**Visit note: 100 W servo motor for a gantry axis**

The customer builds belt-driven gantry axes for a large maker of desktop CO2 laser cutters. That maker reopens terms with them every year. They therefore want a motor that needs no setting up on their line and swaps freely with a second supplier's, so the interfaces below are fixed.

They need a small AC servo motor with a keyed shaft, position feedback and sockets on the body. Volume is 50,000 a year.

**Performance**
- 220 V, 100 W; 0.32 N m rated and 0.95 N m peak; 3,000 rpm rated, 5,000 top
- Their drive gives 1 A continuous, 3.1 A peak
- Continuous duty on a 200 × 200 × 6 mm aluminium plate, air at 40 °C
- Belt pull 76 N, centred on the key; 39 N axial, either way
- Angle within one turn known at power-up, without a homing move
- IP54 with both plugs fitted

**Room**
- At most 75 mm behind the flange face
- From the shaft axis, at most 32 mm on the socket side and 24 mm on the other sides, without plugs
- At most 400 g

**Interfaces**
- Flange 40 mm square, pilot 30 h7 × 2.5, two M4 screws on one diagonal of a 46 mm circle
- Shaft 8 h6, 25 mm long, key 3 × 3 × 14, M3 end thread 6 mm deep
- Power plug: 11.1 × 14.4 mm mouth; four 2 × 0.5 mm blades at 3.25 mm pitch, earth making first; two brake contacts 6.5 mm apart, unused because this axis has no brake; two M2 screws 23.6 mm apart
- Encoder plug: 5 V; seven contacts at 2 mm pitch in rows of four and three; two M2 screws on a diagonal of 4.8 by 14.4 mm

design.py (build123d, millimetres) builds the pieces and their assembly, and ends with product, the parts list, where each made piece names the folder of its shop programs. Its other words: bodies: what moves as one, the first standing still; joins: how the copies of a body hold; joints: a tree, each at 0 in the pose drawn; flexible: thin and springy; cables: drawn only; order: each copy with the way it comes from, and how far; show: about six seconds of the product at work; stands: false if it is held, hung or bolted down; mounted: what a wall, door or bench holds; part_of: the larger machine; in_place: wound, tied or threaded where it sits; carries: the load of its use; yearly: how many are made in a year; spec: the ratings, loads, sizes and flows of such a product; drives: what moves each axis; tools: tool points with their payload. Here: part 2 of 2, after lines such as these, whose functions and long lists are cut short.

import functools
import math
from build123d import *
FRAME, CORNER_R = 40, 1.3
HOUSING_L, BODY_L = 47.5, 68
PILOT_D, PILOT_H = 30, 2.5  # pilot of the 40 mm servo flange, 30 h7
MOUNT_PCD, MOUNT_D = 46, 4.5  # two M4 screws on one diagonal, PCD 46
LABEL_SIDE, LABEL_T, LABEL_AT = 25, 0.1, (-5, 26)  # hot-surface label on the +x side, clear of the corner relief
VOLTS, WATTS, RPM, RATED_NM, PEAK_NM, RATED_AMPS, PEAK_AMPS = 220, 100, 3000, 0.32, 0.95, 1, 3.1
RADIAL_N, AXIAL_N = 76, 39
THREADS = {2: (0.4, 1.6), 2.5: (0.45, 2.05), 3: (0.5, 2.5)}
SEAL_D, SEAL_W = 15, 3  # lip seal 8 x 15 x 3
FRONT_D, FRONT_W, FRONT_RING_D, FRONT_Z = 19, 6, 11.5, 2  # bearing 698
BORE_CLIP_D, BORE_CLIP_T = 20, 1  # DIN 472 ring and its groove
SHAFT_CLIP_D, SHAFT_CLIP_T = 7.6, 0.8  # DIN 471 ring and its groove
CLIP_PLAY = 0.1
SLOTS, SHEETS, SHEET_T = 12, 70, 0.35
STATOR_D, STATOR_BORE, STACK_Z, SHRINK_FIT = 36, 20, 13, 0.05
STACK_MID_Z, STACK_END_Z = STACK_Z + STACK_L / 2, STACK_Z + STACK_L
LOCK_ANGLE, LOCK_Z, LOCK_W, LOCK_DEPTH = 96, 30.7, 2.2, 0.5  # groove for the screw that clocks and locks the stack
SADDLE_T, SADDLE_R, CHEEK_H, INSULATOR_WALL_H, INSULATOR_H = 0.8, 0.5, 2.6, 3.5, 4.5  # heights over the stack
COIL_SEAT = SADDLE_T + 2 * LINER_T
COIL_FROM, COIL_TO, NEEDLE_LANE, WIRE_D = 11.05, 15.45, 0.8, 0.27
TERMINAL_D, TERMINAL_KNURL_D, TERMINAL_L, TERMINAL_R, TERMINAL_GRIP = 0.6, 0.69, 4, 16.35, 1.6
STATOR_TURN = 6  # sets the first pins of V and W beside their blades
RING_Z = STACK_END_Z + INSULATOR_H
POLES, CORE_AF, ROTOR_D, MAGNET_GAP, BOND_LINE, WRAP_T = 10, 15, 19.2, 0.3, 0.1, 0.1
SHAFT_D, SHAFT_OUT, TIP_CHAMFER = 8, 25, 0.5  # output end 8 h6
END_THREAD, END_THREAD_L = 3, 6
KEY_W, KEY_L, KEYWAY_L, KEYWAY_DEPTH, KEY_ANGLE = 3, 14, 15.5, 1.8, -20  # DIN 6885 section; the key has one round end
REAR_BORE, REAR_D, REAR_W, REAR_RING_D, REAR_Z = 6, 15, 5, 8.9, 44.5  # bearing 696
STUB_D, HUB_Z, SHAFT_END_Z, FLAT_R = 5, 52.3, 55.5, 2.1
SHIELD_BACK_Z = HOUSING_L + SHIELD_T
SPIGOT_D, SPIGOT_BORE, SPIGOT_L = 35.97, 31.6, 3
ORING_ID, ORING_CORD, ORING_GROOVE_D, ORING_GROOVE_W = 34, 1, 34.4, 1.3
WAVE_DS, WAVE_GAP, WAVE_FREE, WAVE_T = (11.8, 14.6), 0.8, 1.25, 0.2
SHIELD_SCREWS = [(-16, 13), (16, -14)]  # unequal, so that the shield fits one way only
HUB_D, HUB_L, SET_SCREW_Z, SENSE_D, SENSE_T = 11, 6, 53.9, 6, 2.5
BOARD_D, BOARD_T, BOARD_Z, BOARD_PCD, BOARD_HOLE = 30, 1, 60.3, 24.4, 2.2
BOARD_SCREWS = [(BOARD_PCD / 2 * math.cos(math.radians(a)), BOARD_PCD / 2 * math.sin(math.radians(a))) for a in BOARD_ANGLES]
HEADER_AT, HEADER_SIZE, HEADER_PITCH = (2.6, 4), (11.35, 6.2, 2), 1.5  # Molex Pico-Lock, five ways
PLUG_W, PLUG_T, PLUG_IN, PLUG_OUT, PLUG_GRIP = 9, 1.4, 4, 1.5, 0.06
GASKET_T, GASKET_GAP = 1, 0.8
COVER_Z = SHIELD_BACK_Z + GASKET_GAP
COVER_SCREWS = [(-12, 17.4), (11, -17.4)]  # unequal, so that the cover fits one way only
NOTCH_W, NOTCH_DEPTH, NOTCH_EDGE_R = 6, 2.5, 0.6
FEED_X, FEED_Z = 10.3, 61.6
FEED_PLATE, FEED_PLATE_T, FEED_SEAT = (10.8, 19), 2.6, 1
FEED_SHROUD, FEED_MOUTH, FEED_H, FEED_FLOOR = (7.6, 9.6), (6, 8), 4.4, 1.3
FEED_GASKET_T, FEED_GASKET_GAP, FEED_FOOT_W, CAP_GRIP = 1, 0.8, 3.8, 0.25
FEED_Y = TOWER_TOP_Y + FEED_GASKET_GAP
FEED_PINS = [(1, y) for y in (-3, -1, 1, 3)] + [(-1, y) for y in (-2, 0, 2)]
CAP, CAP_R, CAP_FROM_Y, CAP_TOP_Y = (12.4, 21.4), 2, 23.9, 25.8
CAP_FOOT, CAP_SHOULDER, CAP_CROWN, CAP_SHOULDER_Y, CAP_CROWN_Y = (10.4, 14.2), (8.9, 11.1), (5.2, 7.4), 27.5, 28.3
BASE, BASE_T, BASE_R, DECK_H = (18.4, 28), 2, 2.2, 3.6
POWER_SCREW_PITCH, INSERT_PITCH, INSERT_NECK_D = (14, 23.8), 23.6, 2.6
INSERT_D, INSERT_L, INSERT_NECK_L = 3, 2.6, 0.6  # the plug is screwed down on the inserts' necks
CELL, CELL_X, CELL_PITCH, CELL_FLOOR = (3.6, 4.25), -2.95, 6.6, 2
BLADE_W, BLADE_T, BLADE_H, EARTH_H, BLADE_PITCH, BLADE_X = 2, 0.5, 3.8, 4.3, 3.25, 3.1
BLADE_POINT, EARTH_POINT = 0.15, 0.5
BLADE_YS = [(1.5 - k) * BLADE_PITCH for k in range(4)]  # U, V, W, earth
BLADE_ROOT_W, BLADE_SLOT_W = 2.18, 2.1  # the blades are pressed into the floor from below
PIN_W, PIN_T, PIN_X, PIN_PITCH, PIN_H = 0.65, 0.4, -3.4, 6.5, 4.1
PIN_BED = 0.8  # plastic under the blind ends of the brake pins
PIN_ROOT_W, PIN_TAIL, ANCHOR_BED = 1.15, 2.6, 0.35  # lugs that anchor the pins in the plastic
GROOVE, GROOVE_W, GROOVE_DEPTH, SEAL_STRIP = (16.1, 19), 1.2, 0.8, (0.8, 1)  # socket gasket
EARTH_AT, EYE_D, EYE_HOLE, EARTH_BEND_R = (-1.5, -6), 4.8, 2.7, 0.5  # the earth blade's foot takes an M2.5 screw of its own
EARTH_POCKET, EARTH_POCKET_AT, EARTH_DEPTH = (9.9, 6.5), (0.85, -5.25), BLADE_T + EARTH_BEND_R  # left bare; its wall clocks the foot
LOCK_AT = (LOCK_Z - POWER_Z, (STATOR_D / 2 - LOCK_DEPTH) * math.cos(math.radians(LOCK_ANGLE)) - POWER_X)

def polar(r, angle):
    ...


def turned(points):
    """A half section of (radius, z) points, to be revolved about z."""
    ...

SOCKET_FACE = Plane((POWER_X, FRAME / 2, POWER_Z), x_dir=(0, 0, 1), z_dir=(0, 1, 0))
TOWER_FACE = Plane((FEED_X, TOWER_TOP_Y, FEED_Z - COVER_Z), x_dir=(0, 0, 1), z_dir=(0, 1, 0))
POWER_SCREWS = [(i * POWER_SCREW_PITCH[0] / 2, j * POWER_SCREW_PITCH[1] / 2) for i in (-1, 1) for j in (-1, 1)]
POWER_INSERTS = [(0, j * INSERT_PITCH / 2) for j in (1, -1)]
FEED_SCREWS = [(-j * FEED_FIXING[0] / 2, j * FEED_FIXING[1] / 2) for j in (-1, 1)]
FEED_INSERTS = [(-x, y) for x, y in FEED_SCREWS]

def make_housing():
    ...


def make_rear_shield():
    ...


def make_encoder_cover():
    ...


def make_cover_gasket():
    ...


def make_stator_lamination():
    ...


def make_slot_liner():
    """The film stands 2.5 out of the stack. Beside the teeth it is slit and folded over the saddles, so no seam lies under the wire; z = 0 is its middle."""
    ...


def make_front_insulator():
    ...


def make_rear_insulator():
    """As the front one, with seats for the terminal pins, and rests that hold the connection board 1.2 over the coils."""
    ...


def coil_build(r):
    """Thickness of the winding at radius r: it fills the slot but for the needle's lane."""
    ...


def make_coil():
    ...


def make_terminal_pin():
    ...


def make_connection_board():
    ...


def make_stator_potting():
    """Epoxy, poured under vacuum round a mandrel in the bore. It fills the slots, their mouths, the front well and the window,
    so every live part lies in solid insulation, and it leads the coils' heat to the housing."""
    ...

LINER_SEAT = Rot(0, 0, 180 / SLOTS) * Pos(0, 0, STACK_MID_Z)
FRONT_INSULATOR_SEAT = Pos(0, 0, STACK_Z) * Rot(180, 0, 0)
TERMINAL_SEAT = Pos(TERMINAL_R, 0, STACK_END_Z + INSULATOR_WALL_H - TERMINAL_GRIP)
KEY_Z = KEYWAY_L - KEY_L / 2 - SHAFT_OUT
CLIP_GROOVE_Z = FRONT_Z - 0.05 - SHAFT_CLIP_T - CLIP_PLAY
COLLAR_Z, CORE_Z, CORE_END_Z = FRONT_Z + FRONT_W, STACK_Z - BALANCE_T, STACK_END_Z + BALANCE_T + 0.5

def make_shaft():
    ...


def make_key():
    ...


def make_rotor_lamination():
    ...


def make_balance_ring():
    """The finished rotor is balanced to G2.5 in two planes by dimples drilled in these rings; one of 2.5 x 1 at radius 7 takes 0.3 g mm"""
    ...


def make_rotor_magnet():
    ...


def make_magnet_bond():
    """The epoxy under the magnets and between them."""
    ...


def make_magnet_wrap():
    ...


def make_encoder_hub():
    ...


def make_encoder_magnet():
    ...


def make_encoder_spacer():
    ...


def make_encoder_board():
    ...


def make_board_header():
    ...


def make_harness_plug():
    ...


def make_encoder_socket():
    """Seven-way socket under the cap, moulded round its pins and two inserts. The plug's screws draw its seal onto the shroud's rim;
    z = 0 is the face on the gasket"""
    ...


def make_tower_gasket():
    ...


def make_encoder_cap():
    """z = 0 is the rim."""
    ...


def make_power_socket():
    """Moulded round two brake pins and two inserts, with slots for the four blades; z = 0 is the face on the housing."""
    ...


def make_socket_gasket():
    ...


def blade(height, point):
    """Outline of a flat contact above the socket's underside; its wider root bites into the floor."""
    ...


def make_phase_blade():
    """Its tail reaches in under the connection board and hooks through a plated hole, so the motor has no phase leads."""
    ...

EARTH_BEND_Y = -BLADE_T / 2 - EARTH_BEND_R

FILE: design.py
def earth_foot():
    """It lies flat in the housing's pocket, with the blade standing at the origin"""
    x, y = EARTH_AT[0] - BLADE_X, EARTH_AT[1] - BLADE_YS[3]
    with BuildSketch() as foot:
        with Locations((x, EARTH_BEND_Y)):
            Rectangle(BLADE_ROOT_W / 2 - x, EARTH_BEND_Y - y + EYE_D / 2, align=(Align.MIN, Align.MAX))
        with Locations((x, y)):
            Circle(EYE_D / 2)
            Circle(EYE_HOLE / 2, mode=Mode.SUBTRACT)
        fillet(foot.vertices().group_by(Axis.X)[-1].sort_by(Axis.Y)[0], BLADE_T)
    return foot.sketch


def make_earth_blade():
    """One piece from the plug to the housing: it is screwed down first, and the socket is pressed over it."""
    foot, tip = earth_foot(), blade(EARTH_H, EARTH_POINT)
    with BuildPart() as contact:
        extrude(foot, BLADE_T)
        with BuildSketch(Plane.XZ.offset(-EARTH_BEND_Y)):
            Rectangle(BLADE_ROOT_W, BLADE_T, align=(Align.CENTER, Align.MIN))
        revolve(axis=Axis((0, EARTH_BEND_Y, EARTH_DEPTH), (1, 0, 0)), revolution_arc=90)
        extrude(Pos(0, 0, EARTH_DEPTH) * (Plane.XZ * tip), BLADE_T / 2, both=True)
    return contact.part


def contact_pin(floor, height, tail):
    """A thin contact with two lugs that lie buried in the socket's floor."""
    w, root, low, high = PIN_W / 2, PIN_ROOT_W / 2, ANCHOR_BED, floor - ANCHOR_BED
    side = [(w, -tail), (w, low), (root, low + 0.1), (root, high - 0.1), (w, high), (w, height - 0.4), (w - 0.1, height)]
    with BuildPart() as contact:
        with BuildSketch():
            Polygon(*side, *[(-x, y) for x, y in side[::-1]], align=None)
        extrude(amount=PIN_T)
    return contact.part


def make_brake_pin():
    return contact_pin(CELL_FLOOR - PIN_BED, PIN_H - PIN_BED, 0)


def make_encoder_pin():
    return contact_pin(FEED_FLOOR, FEED_H - 0.5, PIN_TAIL)


BLADE_UP = Rot(90, 0, 0) * Pos(0, 0, -BLADE_T / 2)
PIN_UP = Rot(0, 0, 90) * Rot(90, 0, 0) * Pos(0, 0, -PIN_T / 2)
BLADE_SEATS = [Pos(BLADE_X, y) * BLADE_UP for y in BLADE_YS[:3]]
BRAKE_SEATS = [Pos(PIN_X, side * PIN_PITCH / 2, PIN_BED) * PIN_UP for side in (1, -1)]
FEED_SEATS = [Pos(x, y) * PIN_UP for x, y in FEED_PINS]


@functools.cache
def brake_contacts():
    pin = make_brake_pin()
    return [seat * pin for seat in BRAKE_SEATS]


@functools.cache
def encoder_contacts():
    pin = make_encoder_pin()
    return [seat * pin for seat in FEED_SEATS]


# Standard parts

def bearing(bore, outside, width, shoulder):
    """Inner ring with its raceway, and outer ring with shields and the row of balls."""
    ball, pitch = 0.15 * (outside - bore), (outside + bore) / 4
    rings = []
    for d0, d1, play, mode in ((bore, shoulder, 0.02, Mode.SUBTRACT), (shoulder + 0.1, outside, 0, Mode.ADD)):
        with BuildPart() as ring:
            with BuildSketch(Plane.XZ) as section:
                with Locations((d0 / 2, 0)):
                    Rectangle((d1 - d0) / 2, width, align=Align.MIN)
                chamfer(section.vertices(), 0.25)
                with Locations((pitch, width / 2)):
                    Circle(ball + play, mode=mode)
            revolve(axis=Axis.Z)
        rings.append(ring.part)
    return rings


def make_lip_seal():
    r, lip = SEAL_D / 2, SHAFT_D / 2
    with BuildPart() as seal:
        revolve(turned([(lip + 0.5, 0), (r, 0), (r, SEAL_W - 0.3), (r - 0.3, SEAL_W), (r - 1, SEAL_W), (r - 1, 0.9), (lip + 1.2, 0.9),
                        (lip + 0.8, 2.6), (lip + 0.2, 2.6), (lip - 0.1, 2.1), (lip + 0.5, 0.9)]), Axis.Z)
    return seal.part


def circlip(groove_d, other_d, lug_r, t):
    """A retaining ring as it sits in its groove, with two eyes for the pliers."""
    with BuildPart() as clip:
        with BuildSketch():
            Circle(max(groove_d, other_d) / 2)
            Circle(min(groove_d, other_d) / 2, mode=Mode.SUBTRACT)
            eyes = [polar(lug_r, side * math.degrees(2.1 / lug_r)) for side in (-1, 1)]
            with Locations(*eyes):
                Circle(1.3)
                Circle(0.6, mode=Mode.SUBTRACT)
            Rectangle(FRAME, 1.4, align=(Align.MIN, Align.CENTER), mode=Mode.SUBTRACT)
        extrude(amount=t)
    return clip.part


def make_wave_washer():
    """Three waves, drawn at their free height."""
    rise = WAVE_FREE - WAVE_T
    rims = [Spline(*[(*polar(d / 2, a), rise * (1 - math.cos(math.radians(3 * a))) / 2) for a in range(0, 360, 10)], periodic=True) for d in WAVE_DS]
    with BuildPart() as washer:
        extrude(Face.make_surface_from_curves(*rims), WAVE_T, dir=(0, 0, 1))
    return washer.part


def make_heat_label():
    """A triangle whose point is toward the sockets; z runs along the motor."""
    with BuildPart() as label:
        with BuildSketch(Plane.YZ) as mark:
            RegularPolygon(LABEL_SIDE / math.sqrt(3), 3)
            fillet(mark.vertices(), 1.5)
        extrude(amount=LABEL_T)
    return label.part


def make_o_ring():
    with BuildPart() as ring:
        Torus((ORING_ID + ORING_CORD) / 2, ORING_CORD / 2)
    return ring.part


def insert_body():
    """z = 0 is the top of the neck; the knurl is drawn plain."""
    with BuildPart() as body:
        revolve(turned([(0, 0), (0, -INSERT_L), (INSERT_D / 2, -INSERT_L), (INSERT_D / 2, -INSERT_NECK_L),
                        (INSERT_NECK_D / 2, -INSERT_NECK_L), (INSERT_NECK_D / 2, 0)]), Axis.Z)
    return body.part


def make_insert():
    body = insert_body()
    with BuildPart() as insert:
        add(body)
        Hole(1)
    return insert.part


def shank(d, length):
    tip = 0.12 * d
    return [(0, -length), (d / 2 - tip, -length), (d / 2, tip - length), (d / 2, 0)]


def pan_screw(length):
    """ISO 7045, M2."""
    with BuildPart() as screw:
        with BuildSketch(Plane.XZ):
            with BuildLine():
                Polyline((1.2, 1.6), (0, 1.6), *shank(2, length), (2, 0), (2, 0.7))
                RadiusArc((2, 0.7), (1.2, 1.6), -1.1)
            make_face()
        revolve(axis=Axis.Z)
        for turn in (0, 90):
            with BuildSketch(Plane.XZ.rotated((0, 0, turn))):
                Polygon((-1.15, 1.6), (-0.4, 0.5), (0.4, 0.5), (1.15, 1.6), align=None)
            extrude(amount=0.28, both=True, mode=Mode.SUBTRACT)
    return screw.part


def cap_screw(length):
    """ISO 4762, M2.5, with a knurled head."""
    with BuildPart() as screw:
        revolve(turned([*shank(2.5, length), (2.25, 0), (2.25, 2.25), (2.05, 2.5), (0, 2.5)]), Axis.Z)
        with BuildSketch(Plane.XY.offset(2.5)):
            RegularPolygon(1, 6, major_radius=False)
        extrude(amount=-1.4, mode=Mode.SUBTRACT)
        with BuildSketch(Plane.XY.offset(0.4)):
            with PolarLocations(2.3, 32):
                Rectangle(0.18, 0.18, rotation=45)
        extrude(amount=2.1, mode=Mode.SUBTRACT)
    return screw.part


def button_screw(length):
    """ISO 7380, M2.5."""
    with BuildPart() as screw:
        with BuildSketch(Plane.XZ):
            with BuildLine():
                Polyline((0.95, 1.4), (0, 1.4), *shank(2.5, length), (2.35, 0), (2.35, 0.3))
                RadiusArc((2.35, 0.3), (0.95, 1.4), -2.6)
            make_face()
        revolve(axis=Axis.Z)
        with BuildSketch(Plane.XY.offset(1.4)):
            RegularPolygon(0.75, 6, major_radius=False)
        extrude(amount=-0.9, mode=Mode.SUBTRACT)
    return screw.part


def set_screw(length):
    """ISO 4026, M2."""
    with BuildPart() as screw:
        revolve(turned([*shank(2, length), (0, 0)]), Axis.Z)
        with BuildSketch():
            RegularPolygon(0.45, 6, major_radius=False)
        extrude(amount=-1.2, mode=Mode.SUBTRACT)
    return screw.part


# Places: the motor lies on a flat side, shaft to -x, sockets to -y

MOTOR = Plane((0, 0, FRAME / 2), x_dir=(0, 0, 1), z_dir=(1, 0, 0)).location
STATOR = MOTOR * Rot(0, 0, STATOR_TURN)
ROTOR = MOTOR * Rot(0, 0, KEY_ANGLE)
POWER = MOTOR * SOCKET_FACE.location
FEED = MOTOR * Pos(0, 0, COVER_Z) * TOWER_FACE.location * Pos(0, 0, FEED_GASKET_GAP)
HEADER = MOTOR * Pos(*HEADER_AT, BOARD_Z + BOARD_T)
INSERT_PLACES = [POWER * Pos(x, y, DECK_H) for x, y in POWER_INSERTS] + [FEED * Pos(x, y, FEED_PLATE_T) for x, y in FEED_INSERTS]
TEETH = [STATOR * Rot(0, 0, k * 360 / SLOTS) for k in range(SLOTS)]

if __name__ == "__main__":
    stator_sheet, rotor_sheet, liner = make_stator_lamination(), make_rotor_lamination(), make_slot_liner()
    coil, terminal, magnet, balance_ring, insert = make_coil(), make_terminal_pin(), make_rotor_magnet(), make_balance_ring(), make_insert()
    phase_blade, brake_pin, encoder_pin = make_phase_blade(), make_brake_pin(), make_encoder_pin()
    socket_screw, board_screw, shield_screw, cover_screw = pan_screw(5), pan_screw(14), cap_screw(8), cap_screw(18)
    front_inner, front_outer = bearing(SHAFT_D, FRONT_D, FRONT_W, FRONT_RING_D)
    rear_inner, rear_outer = bearing(REAR_BORE, REAR_D, REAR_W, REAR_RING_D)
    assembly = Compound(children=[
        MOTOR * make_housing(),  # Housing-1
        MOTOR * Pos(0, 0, -PILOT_H) * make_lip_seal(),  # Shaft seal-1
        MOTOR * Pos(0, 0, FRONT_Z) * front_outer,  # Front bearing outer ring-1
        MOTOR * Pos(0, 0, COLLAR_Z) * circlip(BORE_CLIP_D, 16.2, 7.7, BORE_CLIP_T),  # Bore circlip-1
        *[STATOR * Pos(0, 0, STACK_Z + k * SHEET_T) * stator_sheet for k in range(SHEETS)],  # Stator lamination
        *[tooth * LINER_SEAT * liner for tooth in TEETH],  # Slot liner
        STATOR * FRONT_INSULATOR_SEAT * make_front_insulator(),  # Front insulator-1
        STATOR * Pos(0, 0, STACK_END_Z) * make_rear_insulator(),  # Rear insulator-1
        *[tooth * Pos(0, 0, STACK_MID_Z) * coil for tooth in TEETH],  # Coil
        *[tooth * TERMINAL_SEAT * terminal for tooth in TEETH],  # Terminal pin
        STATOR * Pos(0, 0, RING_Z) * make_connection_board(),  # Connection board-1
        MOTOR * make_stator_potting(),  # Stator potting-1
        POWER * Pos(*LOCK_AT) * set_screw((FRAME - STATOR_D) / 2 + LOCK_DEPTH),  # Stator lock screw-1
        ROTOR * make_shaft(),  # Shaft-1
        ROTOR * Pos(SHAFT_D / 2 - KEYWAY_DEPTH, 0, KEY_Z) * make_key(),  # Key-1
        ROTOR * Pos(0, 0, CLIP_GROOVE_Z + CLIP_PLAY) * circlip(SHAFT_CLIP_D, 10.2, 5.3, SHAFT_CLIP_T),  # Shaft circlip-1
        ROTOR * Pos(0, 0, FRONT_Z) * front_inner,  # Front bearing inner ring-1
        *[ROTOR * Pos(0, 0, STACK_Z + k * SHEET_T) * rotor_sheet for k in range(SHEETS)],  # Rotor lamination
        *[ROTOR * Rot(0, 0, k * 360 / POLES) * Pos(0, 0, STACK_Z) * magnet for k in range(POLES)],  # Rotor magnet
        ROTOR * Pos(0, 0, STACK_Z) * make_magnet_bond(),  # Magnet bond-1
        ROTOR * Pos(0, 0, STACK_Z) * make_magnet_wrap(),  # Magnet wrap-1
        *[ROTOR * Pos(0, 0, z) * balance_ring for z in (CORE_Z, STACK_END_Z)],  # Balance ring
        ROTOR * Pos(0, 0, REAR_Z) * rear_inner,  # Rear bearing inner ring-1
        MOTOR * Pos(0, 0, REAR_Z) * rear_outer,  # Rear bearing outer ring-1
        MOTOR * Pos(0, 0, REAR_Z + REAR_W - (WAVE_FREE - WAVE_GAP) / 2) * make_wave_washer(),  # Wave washer-1
        MOTOR * Pos(0, 0, HOUSING_L) * make_rear_shield(),  # Rear shield-1
        MOTOR * Pos(0, 0, HOUSING_L - SPIGOT_L / 2) * make_o_ring(),  # Shield O-ring-1
        *[MOTOR * Pos(x, y, SHIELD_BACK_Z) * shield_screw for x, y in SHIELD_SCREWS],  # Shield screw
        ROTOR * Pos(0, 0, HUB_Z) * make_encoder_hub(),  # Encoder hub-1
        ROTOR * Pos(0, 0, HUB_Z + HUB_L - SENSE_T) * make_encoder_magnet(),  # Encoder magnet-1
        ROTOR * Pos(FLAT_R + 3, 0, SET_SCREW_Z) * Rot(0, 90, 0) * set_screw(3),  # Hub set screw-1
        MOTOR * Pos(0, 0, SHIELD_BACK_Z) * make_encoder_spacer(),  # Encoder spacer-1
        MOTOR * Pos(0, 0, BOARD_Z) * make_encoder_board(),  # Encoder board-1
        *[MOTOR * Pos(x, y, BOARD_Z + BOARD_T) * board_screw for x, y in BOARD_SCREWS],  # Board screw
        HEADER * make_board_header(),  # Board header-1
        HEADER * make_harness_plug(),  # Harness plug-1
        MOTOR * Pos(0, 0, SHIELD_BACK_Z - (GASKET_T - GASKET_GAP) / 2) * make_cover_gasket(),  # Cover gasket-1
        MOTOR * Pos(0, 0, COVER_Z) * make_encoder_cover(),  # Encoder cover-1
        *[MOTOR * Pos(x, y, BODY_L - NOTCH_DEPTH) * cover_screw for x, y in COVER_SCREWS],  # Cover screw
        FEED * Pos(0, 0, -(FEED_GASKET_T + FEED_GASKET_GAP) / 2) * make_tower_gasket(),  # Tower gasket-1
        FEED * make_encoder_socket(),  # Encoder socket-1
        *[FEED * seat * encoder_pin for seat in FEED_SEATS],  # Encoder pin
        *[FEED * Pos(x, y, FEED_SEAT) * socket_screw for x, y in FEED_SCREWS],  # Encoder socket screw
        FEED * Pos(0, 0, CAP_FROM_Y - FEED_Y) * make_encoder_cap(),  # Encoder cap-1
        POWER * make_power_socket(),  # Power socket-1
        POWER * Pos(0, 0, GROOVE_DEPTH - SEAL_STRIP[1]) * make_socket_gasket(),  # Socket gasket-1
        *[POWER * seat * phase_blade for seat in BLADE_SEATS],  # Phase blade
        POWER * Pos(BLADE_X, BLADE_YS[3], -EARTH_DEPTH) * make_earth_blade(),  # Earth blade-1
        *[POWER * seat * brake_pin for seat in BRAKE_SEATS],  # Brake pin
        *[place * insert for place in INSERT_PLACES],  # Plug insert
        *[POWER * Pos(x, y, BASE_T) * Rot(0, 0, 45) * socket_screw for x, y in POWER_SCREWS],  # Power socket screw
        POWER * Pos(*EARTH_AT, BLADE_T - EARTH_DEPTH) * button_screw(4),  # Earth screw-1
        MOTOR * Pos(FRAME / 2, *LABEL_AT) * make_heat_label(),  # Heat label-1
    ])


def copies(name, count):
    return [f"{name}-{k + 1}" for k in range(count)]


def way(place, direction):
    """A direction of that place, in the product's frame."""
    return [round(v, 6) for v in (Location((0, 0, 0), place.orientation) * Pos(Vector(direction).normalized())).position]


def spot(place, point):
    return [round(v, 3) for v in (place * Pos(point)).position]


def cable(d, finish, *points):
    """Each point is a place, a spot in it and the cable's direction there."""
    return {"d": d, "finish": finish, "through": [["frame", spot(place, at), way(place, along)] for place, at, along in points]}


def put(names, place, direction, travel):
    return {"put": [names] if isinstance(names, str) else names, "from": way(place, direction), "travel": travel}


BACK, FRONT, OUT, IN = (0, 0, 1), (0, 0, -1), (0, 0, 1), (0, 0, -1)
STATOR_SHEETS, ROTOR_SHEETS = copies("Stator lamination", SHEETS), copies("Rotor lamination", SHEETS)
LINERS, COILS, TERMINALS, MAGNETS = copies("Slot liner", SLOTS), copies("Coil", SLOTS), copies("Terminal pin", SLOTS), copies("Rotor magnet", POLES)
PHASE_BLADES, BRAKE_PINS, ENCODER_PINS = copies("Phase blade", 3), copies("Brake pin", 2), copies("Encoder pin", len(FEED_PINS))
INSERTS, BALANCE_RINGS = copies("Plug insert", 4), copies("Balance ring", 2)


def coil_top(r):
    """Height of a coil's end above the stack."""
    return COIL_SEAT + coil_build(r)


def coil_lead(tooth):
    """Over the insulator's wall to the pin that it is wrapped on."""
    return cable(WIRE_D, "copper", (tooth, (COIL_TO - 1, 0, STACK_END_Z + coil_top(COIL_TO - 1)), (1, 0, 0.8)),
                 (tooth, (TERMINAL_R - TERMINAL_D / 2, 0, STACK_END_Z + INSULATOR_WALL_H + WIRE_D), (1, 0, 0.2)))


def crossover(first, second):
    """The wire runs on unbroken from one coil of a pair to the next."""
    r = (COIL_FROM + COIL_TO) / 2
    z = STACK_Z - coil_top(r)
    return cable(WIRE_D, "copper", (first, (r, 1, z), (0, 1, -0.4)), (second, (r, -1, z), (0, 1, 0.4)))


def harness_wire(k, finish):
    """From the plug once round the board, as slack for lifting the cover, to a pin of the encoder socket."""
    x, y, w = (k - 2) * HEADER_PITCH, HEADER_SIZE[1] / 2 + PLUG_OUT, k * 0.9
    pin = sorted(FEED_PINS, key=lambda p: p[1])[k]
    return cable(0.6, finish, (HEADER, (x, y, HEADER_SIZE[2] / 2), (0, 1, 0)), (HEADER, (-5.5, y + 2.5 + w, 2.2), (-1, 0, 0.15)),
                 (HEADER, (-9 - w, 0, 3), (0, -1, 0)), (HEADER, (-1.5, -8 - w, 3), (1, 0, 0)), (HEADER, (5.5 + w, -1, 3), (0, 1, 0)),
                 (FEED, (*pin, -PIN_TAIL - 2.5), OUT), (FEED, (*pin, -PIN_TAIL), OUT))


product = {
    "name": "AC servo motor, 40 mm frame, 100 W",
    "yearly": 50000,
    "pieces": {
        "Housing": {"folder": "housing", "material": "aluminium A380", "finish": "#8a9199 paint"},
        "Rear shield": {"folder": "rear_shield", "material": "aluminium A380", "finish": "black paint"},
        "Encoder cover": {"folder": "encoder_cover", "material": "aluminium A380", "finish": "black paint"},
        "Cover gasket": {"folder": "cover_gasket", "material": "rubber FKM", "finish": "black rubber"},
        "Shaft": {"folder": "shaft", "material": "alloy steel 42CrMo4", "finish": "steel"},
        # The strip for both laminations is bought coated with bonding varnish, which insulates the sheets from each other
        "Stator lamination": {"folder": "stator_lamination", "material": "electrical steel M270-35A", "finish": "steel"},
        "Rotor lamination": {"folder": "rotor_lamination", "material": "electrical steel M270-35A", "finish": "steel"},
        "Balance ring": {"folder": "balance_ring", "material": "brass C260", "finish": "brass"},
        "Front insulator": {"folder": "front_insulator", "material": "PPS-GF40", "finish": "black plastic"},
        "Rear insulator": {"folder": "rear_insulator", "material": "PPS-GF40", "finish": "black plastic"},
        "Connection board": {"folder": "connection_board", "material": "FR4", "finish": "green plastic"},
        "Encoder hub": {"folder": "encoder_hub", "material": "brass C360", "finish": "brass"},
        "Encoder spacer": {"folder": "encoder_spacer", "material": "PBT-GF30", "finish": "black plastic"},
        "Encoder board": {"folder": "encoder_board", "material": "FR4", "finish": "green plastic"},
        "Encoder socket": {"folder": "encoder_socket", "material": "PBT-GF30 V0", "finish": "black plastic"},
        "Tower gasket": {"folder": "tower_gasket", "material": "rubber FKM", "finish": "black rubber"},
        "Encoder pin": {"folder": "encoder_pin", "material": "brass C260", "finish": "gold"},
        "Encoder cap": {"folder": "encoder_cap", "material": "rubber NBR", "finish": "black rubber"},
        "Power socket": {"folder": "power_socket", "material": "PBT-GF30 V0", "finish": "black plastic"},
        "Socket gasket": {"folder": "socket_gasket", "material": "rubber FKM", "finish": "black rubber"},
        "Phase blade": {"folder": "phase_blade", "material": "brass C260", "finish": "gold"},
        "Earth blade": {"folder": "earth_blade", "material": "brass C260", "finish": "gold"},
        "Brake pin": {"folder": "brake_pin", "material": "brass C260", "finish": "gold"},
        # Only wire, film, tape and resin are bought: the maker winds the coils, folds the liners, lays the wrap and pots the stator on its own machines
        "Coil": {"bought": "enamelled copper wire 0.23 mm grade 2 class F, 80 turns, motor stator winding 220 V 1 A", "material": "copper", "finish": "copper", "grams": 1.95},
        "Slot liner": {"bought": "PEN polyester slot insulation film 0.125 mm class F", "material": "PET", "finish": "white plastic", "grams": 0.08,
                       "flexible": True},  # PET stands for PEN
        "Stator potting": {"bought": "epoxy potting resin, mineral-filled, class F", "material": "epoxy resin", "finish": "black plastic", "grams": 14},
        "Terminal pin": {"bought": "knurled terminal pin 0.6 x 4, tinned brass", "material": "brass", "finish": "tin", "grams": 0.01},
        "Rotor magnet": {"bought": "NdFeB N48SH motor rotor magnet, loaf section 24.5 x 5.6 x 2, nickel-plated", "material": "NdFeB", "finish": "nickel", "grams": 1.77},
        "Magnet bond": {"bought": "epoxy resin, heat-cured magnet adhesive", "material": "epoxy resin", "finish": "#8a6a3a plastic", "grams": 0.3},
        "Magnet wrap": {"bought": "glass-fibre banding tape with epoxy, 0.1 mm", "material": "glass fibre", "finish": "#b9b48c plastic", "grams": 0.3},
        "Encoder magnet": {"bought": "NdFeB N35SH disc magnet 6 x 2.5, magnetised across its diameter, nickel-plated", "material": "NdFeB", "finish": "nickel", "grams": 0.53},
        "Front bearing outer ring": {"bought": "BEARING 698"},  # both bearings are shielded and greased for life
        "Front bearing inner ring": {"bought": "BEARING 698"},
        "Rear bearing outer ring": {"bought": "BEARING 696"},
        "Rear bearing inner ring": {"bought": "BEARING 696"},
        "Bore circlip": {"bought": "circlip DIN 472 19 x 1", "material": "spring steel", "finish": "blackened steel", "grams": 0.8, "flexible": True},
        "Shaft circlip": {"bought": "circlip DIN 471 8 x 0.8", "material": "spring steel", "finish": "blackened steel", "grams": 0.2, "flexible": True},
        "Wave washer": {"bought": "wave spring washer 11.8 x 14.6 x 0.2, 1.25 mm free, 20 N at 0.8 mm", "material": "spring steel", "finish": "steel", "grams": 0.1, "flexible": True},
        "Shaft seal": {"bought": "radial shaft seal 8 x 15 x 3 FKM", "material": "rubber FKM", "finish": "black rubber", "grams": 0.7},
        "Shield O-ring": {"bought": "ORING 34x1", "material": "rubber FKM"},
        "Key": {"bought": "parallel key GB/T 1096 C 3 x 3 x 14", "material": "steel C45", "finish": "blackened steel", "grams": 0.9},
        "Board header": {"bought": "Molex Pico-Lock 504050-0591 header, 150 C", "material": "PA6-GF30", "finish": "black plastic", "grams": 0.2},
        "Harness plug": {"bought": "Molex Pico-Lock 504051-0501 plug with crimp contacts, 150 C", "material": "PA6-GF30", "finish": "black plastic", "grams": 0.1},

        # A second label lies in the box, for the plate
        "Heat label": {"bought": "hot-surface warning label ISO 7010 W017, 25 mm triangle, self-adhesive polyester, 150 C", "material": "PET", "finish": "yellow plastic", "grams": 0.04},
        "Plug insert": {"bought": "knurled brass mould-in insert M2 x 2.6 with neck", "material": "brass", "finish": "brass", "grams": 0.08,
                        "threads": [{"male": False, "d": 2, "pitch": THREADS[2][0], "from": [0, 0, 0], "to": [0, 0, -INSERT_L]}]},
        "Earth screw": {"bought": "ISO7380 M2.5x4", "finish": "zinc steel"},  # with locking serrations under its head
        # The screws below come with a dry thread locker, which also seals the two socket threads that run through the housing's wall;
        "Power socket screw": {"bought": "ISO7045 M2x5", "finish": "stainless steel"},
        "Encoder socket screw": {"bought": "ISO7045 M2x5", "finish": "stainless steel"},
        "Board screw": {"bought": "ISO7045 M2x14"},
        "Hub set screw": {"bought": "ISO4026 M2x3"},
        "Stator lock screw": {"bought": "ISO4026 M2x2.5"},
        "Shield screw": {"bought": "ISO4762 M2.5x8"},
        "Cover screw": {"bought": "ISO4762 M2.5x18", "finish": "blackened steel"},
    },
    "bodies": {
        "frame": ["Housing-1"],
        "rotor": ["Shaft-1", "Key-1", "Shaft circlip-1", "Front bearing inner ring-1", "Rear bearing inner ring-1", *ROTOR_SHEETS, *MAGNETS,
                  "Magnet bond-1", "Magnet wrap-1", *BALANCE_RINGS, "Encoder hub-1", "Encoder magnet-1", "Hub set screw-1"],
    },
    "joins": [
        *[[a, b, "glue"] for sheets in (STATOR_SHEETS, ROTOR_SHEETS) for a, b in zip(sheets, sheets[1:])],  # baked bonding varnish
        *[[sheet, "Housing-1", "press"] for sheet in STATOR_SHEETS],  # the housing is heated and shrunk on
        ["Front insulator-1", STATOR_SHEETS[0], "glue"], ["Rear insulator-1", STATOR_SHEETS[-1], "glue"],  # tied on by the coils, then potted
        *[[coil, other, "glue"] for coil, liner in zip(COILS, LINERS) for other in (liner, "Front insulator-1", "Rear insulator-1")],  # the potting soaks the coils
        *[["Stator potting-1", other, "glue"] for other in ("Housing-1", "Connection board-1", *COILS)],
        *[[pin, "Rear insulator-1", "press"] for pin in TERMINALS],
        *[[pin, "Connection board-1", "solder"] for pin in TERMINALS + PHASE_BLADES],
        *[[sheet, "Shaft-1", "glue"] for sheet in ROTOR_SHEETS + BALANCE_RINGS],
        [BALANCE_RINGS[0], ROTOR_SHEETS[0], "glue"], [BALANCE_RINGS[1], ROTOR_SHEETS[-1], "glue"],
        *[[magnet, other, "glue"] for magnet in MAGNETS for other in ("Magnet bond-1", "Magnet wrap-1")],
        *[[sheet, "Magnet bond-1", "glue"] for sheet in ROTOR_SHEETS],
        ["Front bearing inner ring-1", "Shaft-1", "press"], ["Rear bearing inner ring-1", "Shaft-1", "press"],
        ["Front bearing outer ring-1", "Housing-1", "glue"],  # retaining compound for 150 C; the circlip backs it
        ["Key-1", "Shaft-1", "press"], ["Shaft seal-1", "Housing-1", "press"],
        ["Heat label-1", "Housing-1", "glue"],
        ["Encoder magnet-1", "Encoder hub-1", "glue"],
        ["Board header-1", "Encoder board-1", "solder"], ["Harness plug-1", "Board header-1", "press"],
        *[[pin, "Encoder socket-1", "overmould"] for pin in ENCODER_PINS + INSERTS[2:]],
        ["Encoder cap-1", "Encoder socket-1", "press"],
        *[[pin, "Power socket-1", "overmould"] for pin in BRAKE_PINS + INSERTS[:2]],
        *[[contact, "Power socket-1", "press"] for contact in (*PHASE_BLADES, "Earth blade-1")],
    ],
    "joints": [{"name": "shaft", "type": "hinge", "on": "frame", "moves": "rotor", "at": spot(MOTOR, (0, 0, FRONT_Z + FRONT_W / 2)), "axis": way(MOTOR, BACK)}],
    "drives": [{"joint": "shaft", "by": ["Coil-1", "Rotor magnet-1"], "rated": RATED_NM, "peak": PEAK_NM, "speed": RPM * 6, "brake": False}],  # rated speed
    "tools": [{"on": "Shaft-1", "at": spot(MOTOR, (0, 0, KEY_Z)), "payload_kg": round(RADIAL_N / 9.81, 1)}],  # no weight, but the belt's pull
    # Motor: three phases of 220 V from the host's servo drive, 1 A rated and 3.1 A peak, by blades 1 to 3, whose tails are soldered
    #   in the connection board, to the pins and the coils. The drive carries the fuse, the current limit, the heat model and the stop circuit.
    # Earth: blade 4, which mates first, is screwed to bare housing metal by its own foot. The two brake pins are unwired and end blind in plastic.
    # Encoder: 5 V, 60 mA from the drive, with ground, RS-485 pair and shield, by five socket pins and the harness
    #   to the encoder board, which makes its own 3.3 V. Two pins are spare. The harness is soldered and sleeved on the loose socket,
    #   and its plug passes the tower on edge.
    "cables": [
        *map(coil_lead, TEETH), *map(crossover, TEETH[::2], TEETH[1::2]),
        *[harness_wire(k, f"{colour} plastic") for k, colour in enumerate(("red", "black", "blue", "yellow", "grey"))],
    ],
    "order": [
        {"group": "stator", "steps": [
            {"put": STATOR_SHEETS[:1]},
            *[put(sheet, MOTOR, BACK, 5) for sheet in STATOR_SHEETS[1:]],
            put("Front insulator-1", MOTOR, FRONT, 5),
            put("Rear insulator-1", MOTOR, BACK, 5),
            *[{"put": [liner], "in_place": "threaded"} for liner in LINERS],  # pushed through its slot, then folded over the saddles
            put(TERMINALS, MOTOR, BACK, 5),
            {"put": COILS, "in_place": "wound"}]},
        {"group": "rotor", "steps": [
            {"put": ["Shaft-1"]},
            *[put(sheet, MOTOR, BACK, 45) for sheet in (BALANCE_RINGS[0], *ROTOR_SHEETS, BALANCE_RINGS[1])],
            {"put": ["Magnet bond-1"], "in_place": "poured"},  # laid on as beads that the magnets spread
            *[put(magnet, ROTOR, polar(1, k * 360 / POLES), 10) for k, magnet in enumerate(MAGNETS)],
            {"put": ["Magnet wrap-1"], "in_place": "wound"},  # then the rotor is balanced on its journals, and magnetised
            put(["Rear bearing inner ring-1", "Rear bearing outer ring-1"], MOTOR, BACK, 15)]},
        {"group": "shield", "steps": [
            {"put": ["Rear shield-1"]},
            put("Shield O-ring-1", MOTOR, FRONT, 5),
            put("Wave washer-1", MOTOR, FRONT, 10)]},
        {"group": "power socket", "steps": [
            {"put": ["Power socket-1"]},
            put(BRAKE_PINS + INSERTS[:2], POWER, OUT, 6),  # they stand in the mould
            put(PHASE_BLADES, POWER, IN, 8),
            put("Socket gasket-1", POWER, IN, 4)]},
        {"group": "hub", "steps": [{"put": ["Encoder hub-1"]}, put("Encoder magnet-1", MOTOR, BACK, 5)]},
        {"group": "encoder board", "steps": [{"put": ["Encoder board-1"]}, put("Board header-1", MOTOR, BACK, 5)]},
        {"group": "encoder socket", "steps": [{"put": ["Encoder socket-1"]}, put(ENCODER_PINS + INSERTS[2:], FEED, IN, 8)]},  # they stand in the mould
        {"group": "cover", "steps": [
            {"put": ["Encoder cover-1"]},
            put("Tower gasket-1", FEED, OUT, 4),
            put("@encoder socket", FEED, OUT, 8),
            put(copies("Encoder socket screw", 2), FEED, OUT, 10)]},
        {"put": ["Housing-1"]},
        put("@stator", MOTOR, BACK, 42),  # into the bare, heated housing
        put("Stator lock screw-1", POWER, OUT, 6),
        put("Earth blade-1", POWER, OUT, 6),
        put("Earth screw-1", POWER, OUT, 8),
        put("@power socket", POWER, OUT, 10),
        put(copies("Power socket screw", 4), POWER, OUT, 12),
        put("Connection board-1", MOTOR, BACK, 8),  # over twelve pins and three hooks, which are soldered from the open back
        {"put": ["Stator potting-1"], "in_place": "poured"},
        put(["Front bearing outer ring-1", "Front bearing inner ring-1"], MOTOR, BACK, 50),  # through the stator, once all has cooled
        put("Bore circlip-1", MOTOR, BACK, 45),
        put("@rotor", MOTOR, BACK, 78),
        put("Shaft circlip-1", MOTOR, FRONT, 32),
        put("Shaft seal-1", MOTOR, FRONT, 30),
        put("Key-1", ROTOR, (1, 0, 0), 6),
        put("@shield", MOTOR, BACK, 15),
        put(copies("Shield screw", 2), MOTOR, BACK, 15),
        put("@hub", MOTOR, BACK, 6),
        put("Hub set screw-1", ROTOR, (1, 0, 0), 25),
        put("Encoder spacer-1", MOTOR, BACK, 12),
        put("@encoder board", MOTOR, BACK, 5),
        put(copies("Board screw", 3), MOTOR, BACK, 20),
        put("Cover gasket-1", MOTOR, BACK, 18),
        put("Harness plug-1", MOTOR, (0, 1, 0), 20),
        put("@cover", MOTOR, BACK, 18),
        put(copies("Cover screw", 2), MOTOR, BACK, 25),
        put("Encoder cap-1", FEED, OUT, 8),
        put("Heat label-1", MOTOR, (1, 0, 0), 10),
    ],
    "show": [
        {"move": {"shaft": 90}, "seconds": 0.8}, {"move": {"shaft": 180}, "seconds": 0.8},
        {"move": {"shaft": 1080}, "seconds": 2.2}, {"move": {"shaft": 0}, "seconds": 2.2}],
    "stands": False, "mounted": ["Housing-1"], "part_of": "CO2 laser cutter",
    "carries": [{"on": ["Shaft-1"], "newtons": RADIAL_N}],
    "spec": {
        "size": [SHAFT_OUT + BODY_L, FRAME / 2 + CAP_CROWN_Y, FRAME / 2 + FEED_X + CAP[1] / 2],
        "grams": 350,
        "volts": VOLTS, "watts": WATTS, "ip": 54,
        "mates": [["Housing-1", f"PCD {MOUNT_PCD}"], ["Shaft-1", f"M{END_THREAD}"]],
        "loads": [{"on": "Shaft-1", "newtons": AXIAL_N, "way": way(MOTOR, FRONT)}, {"joint": "shaft", "newton_metres": PEAK_NM}],
    },
}
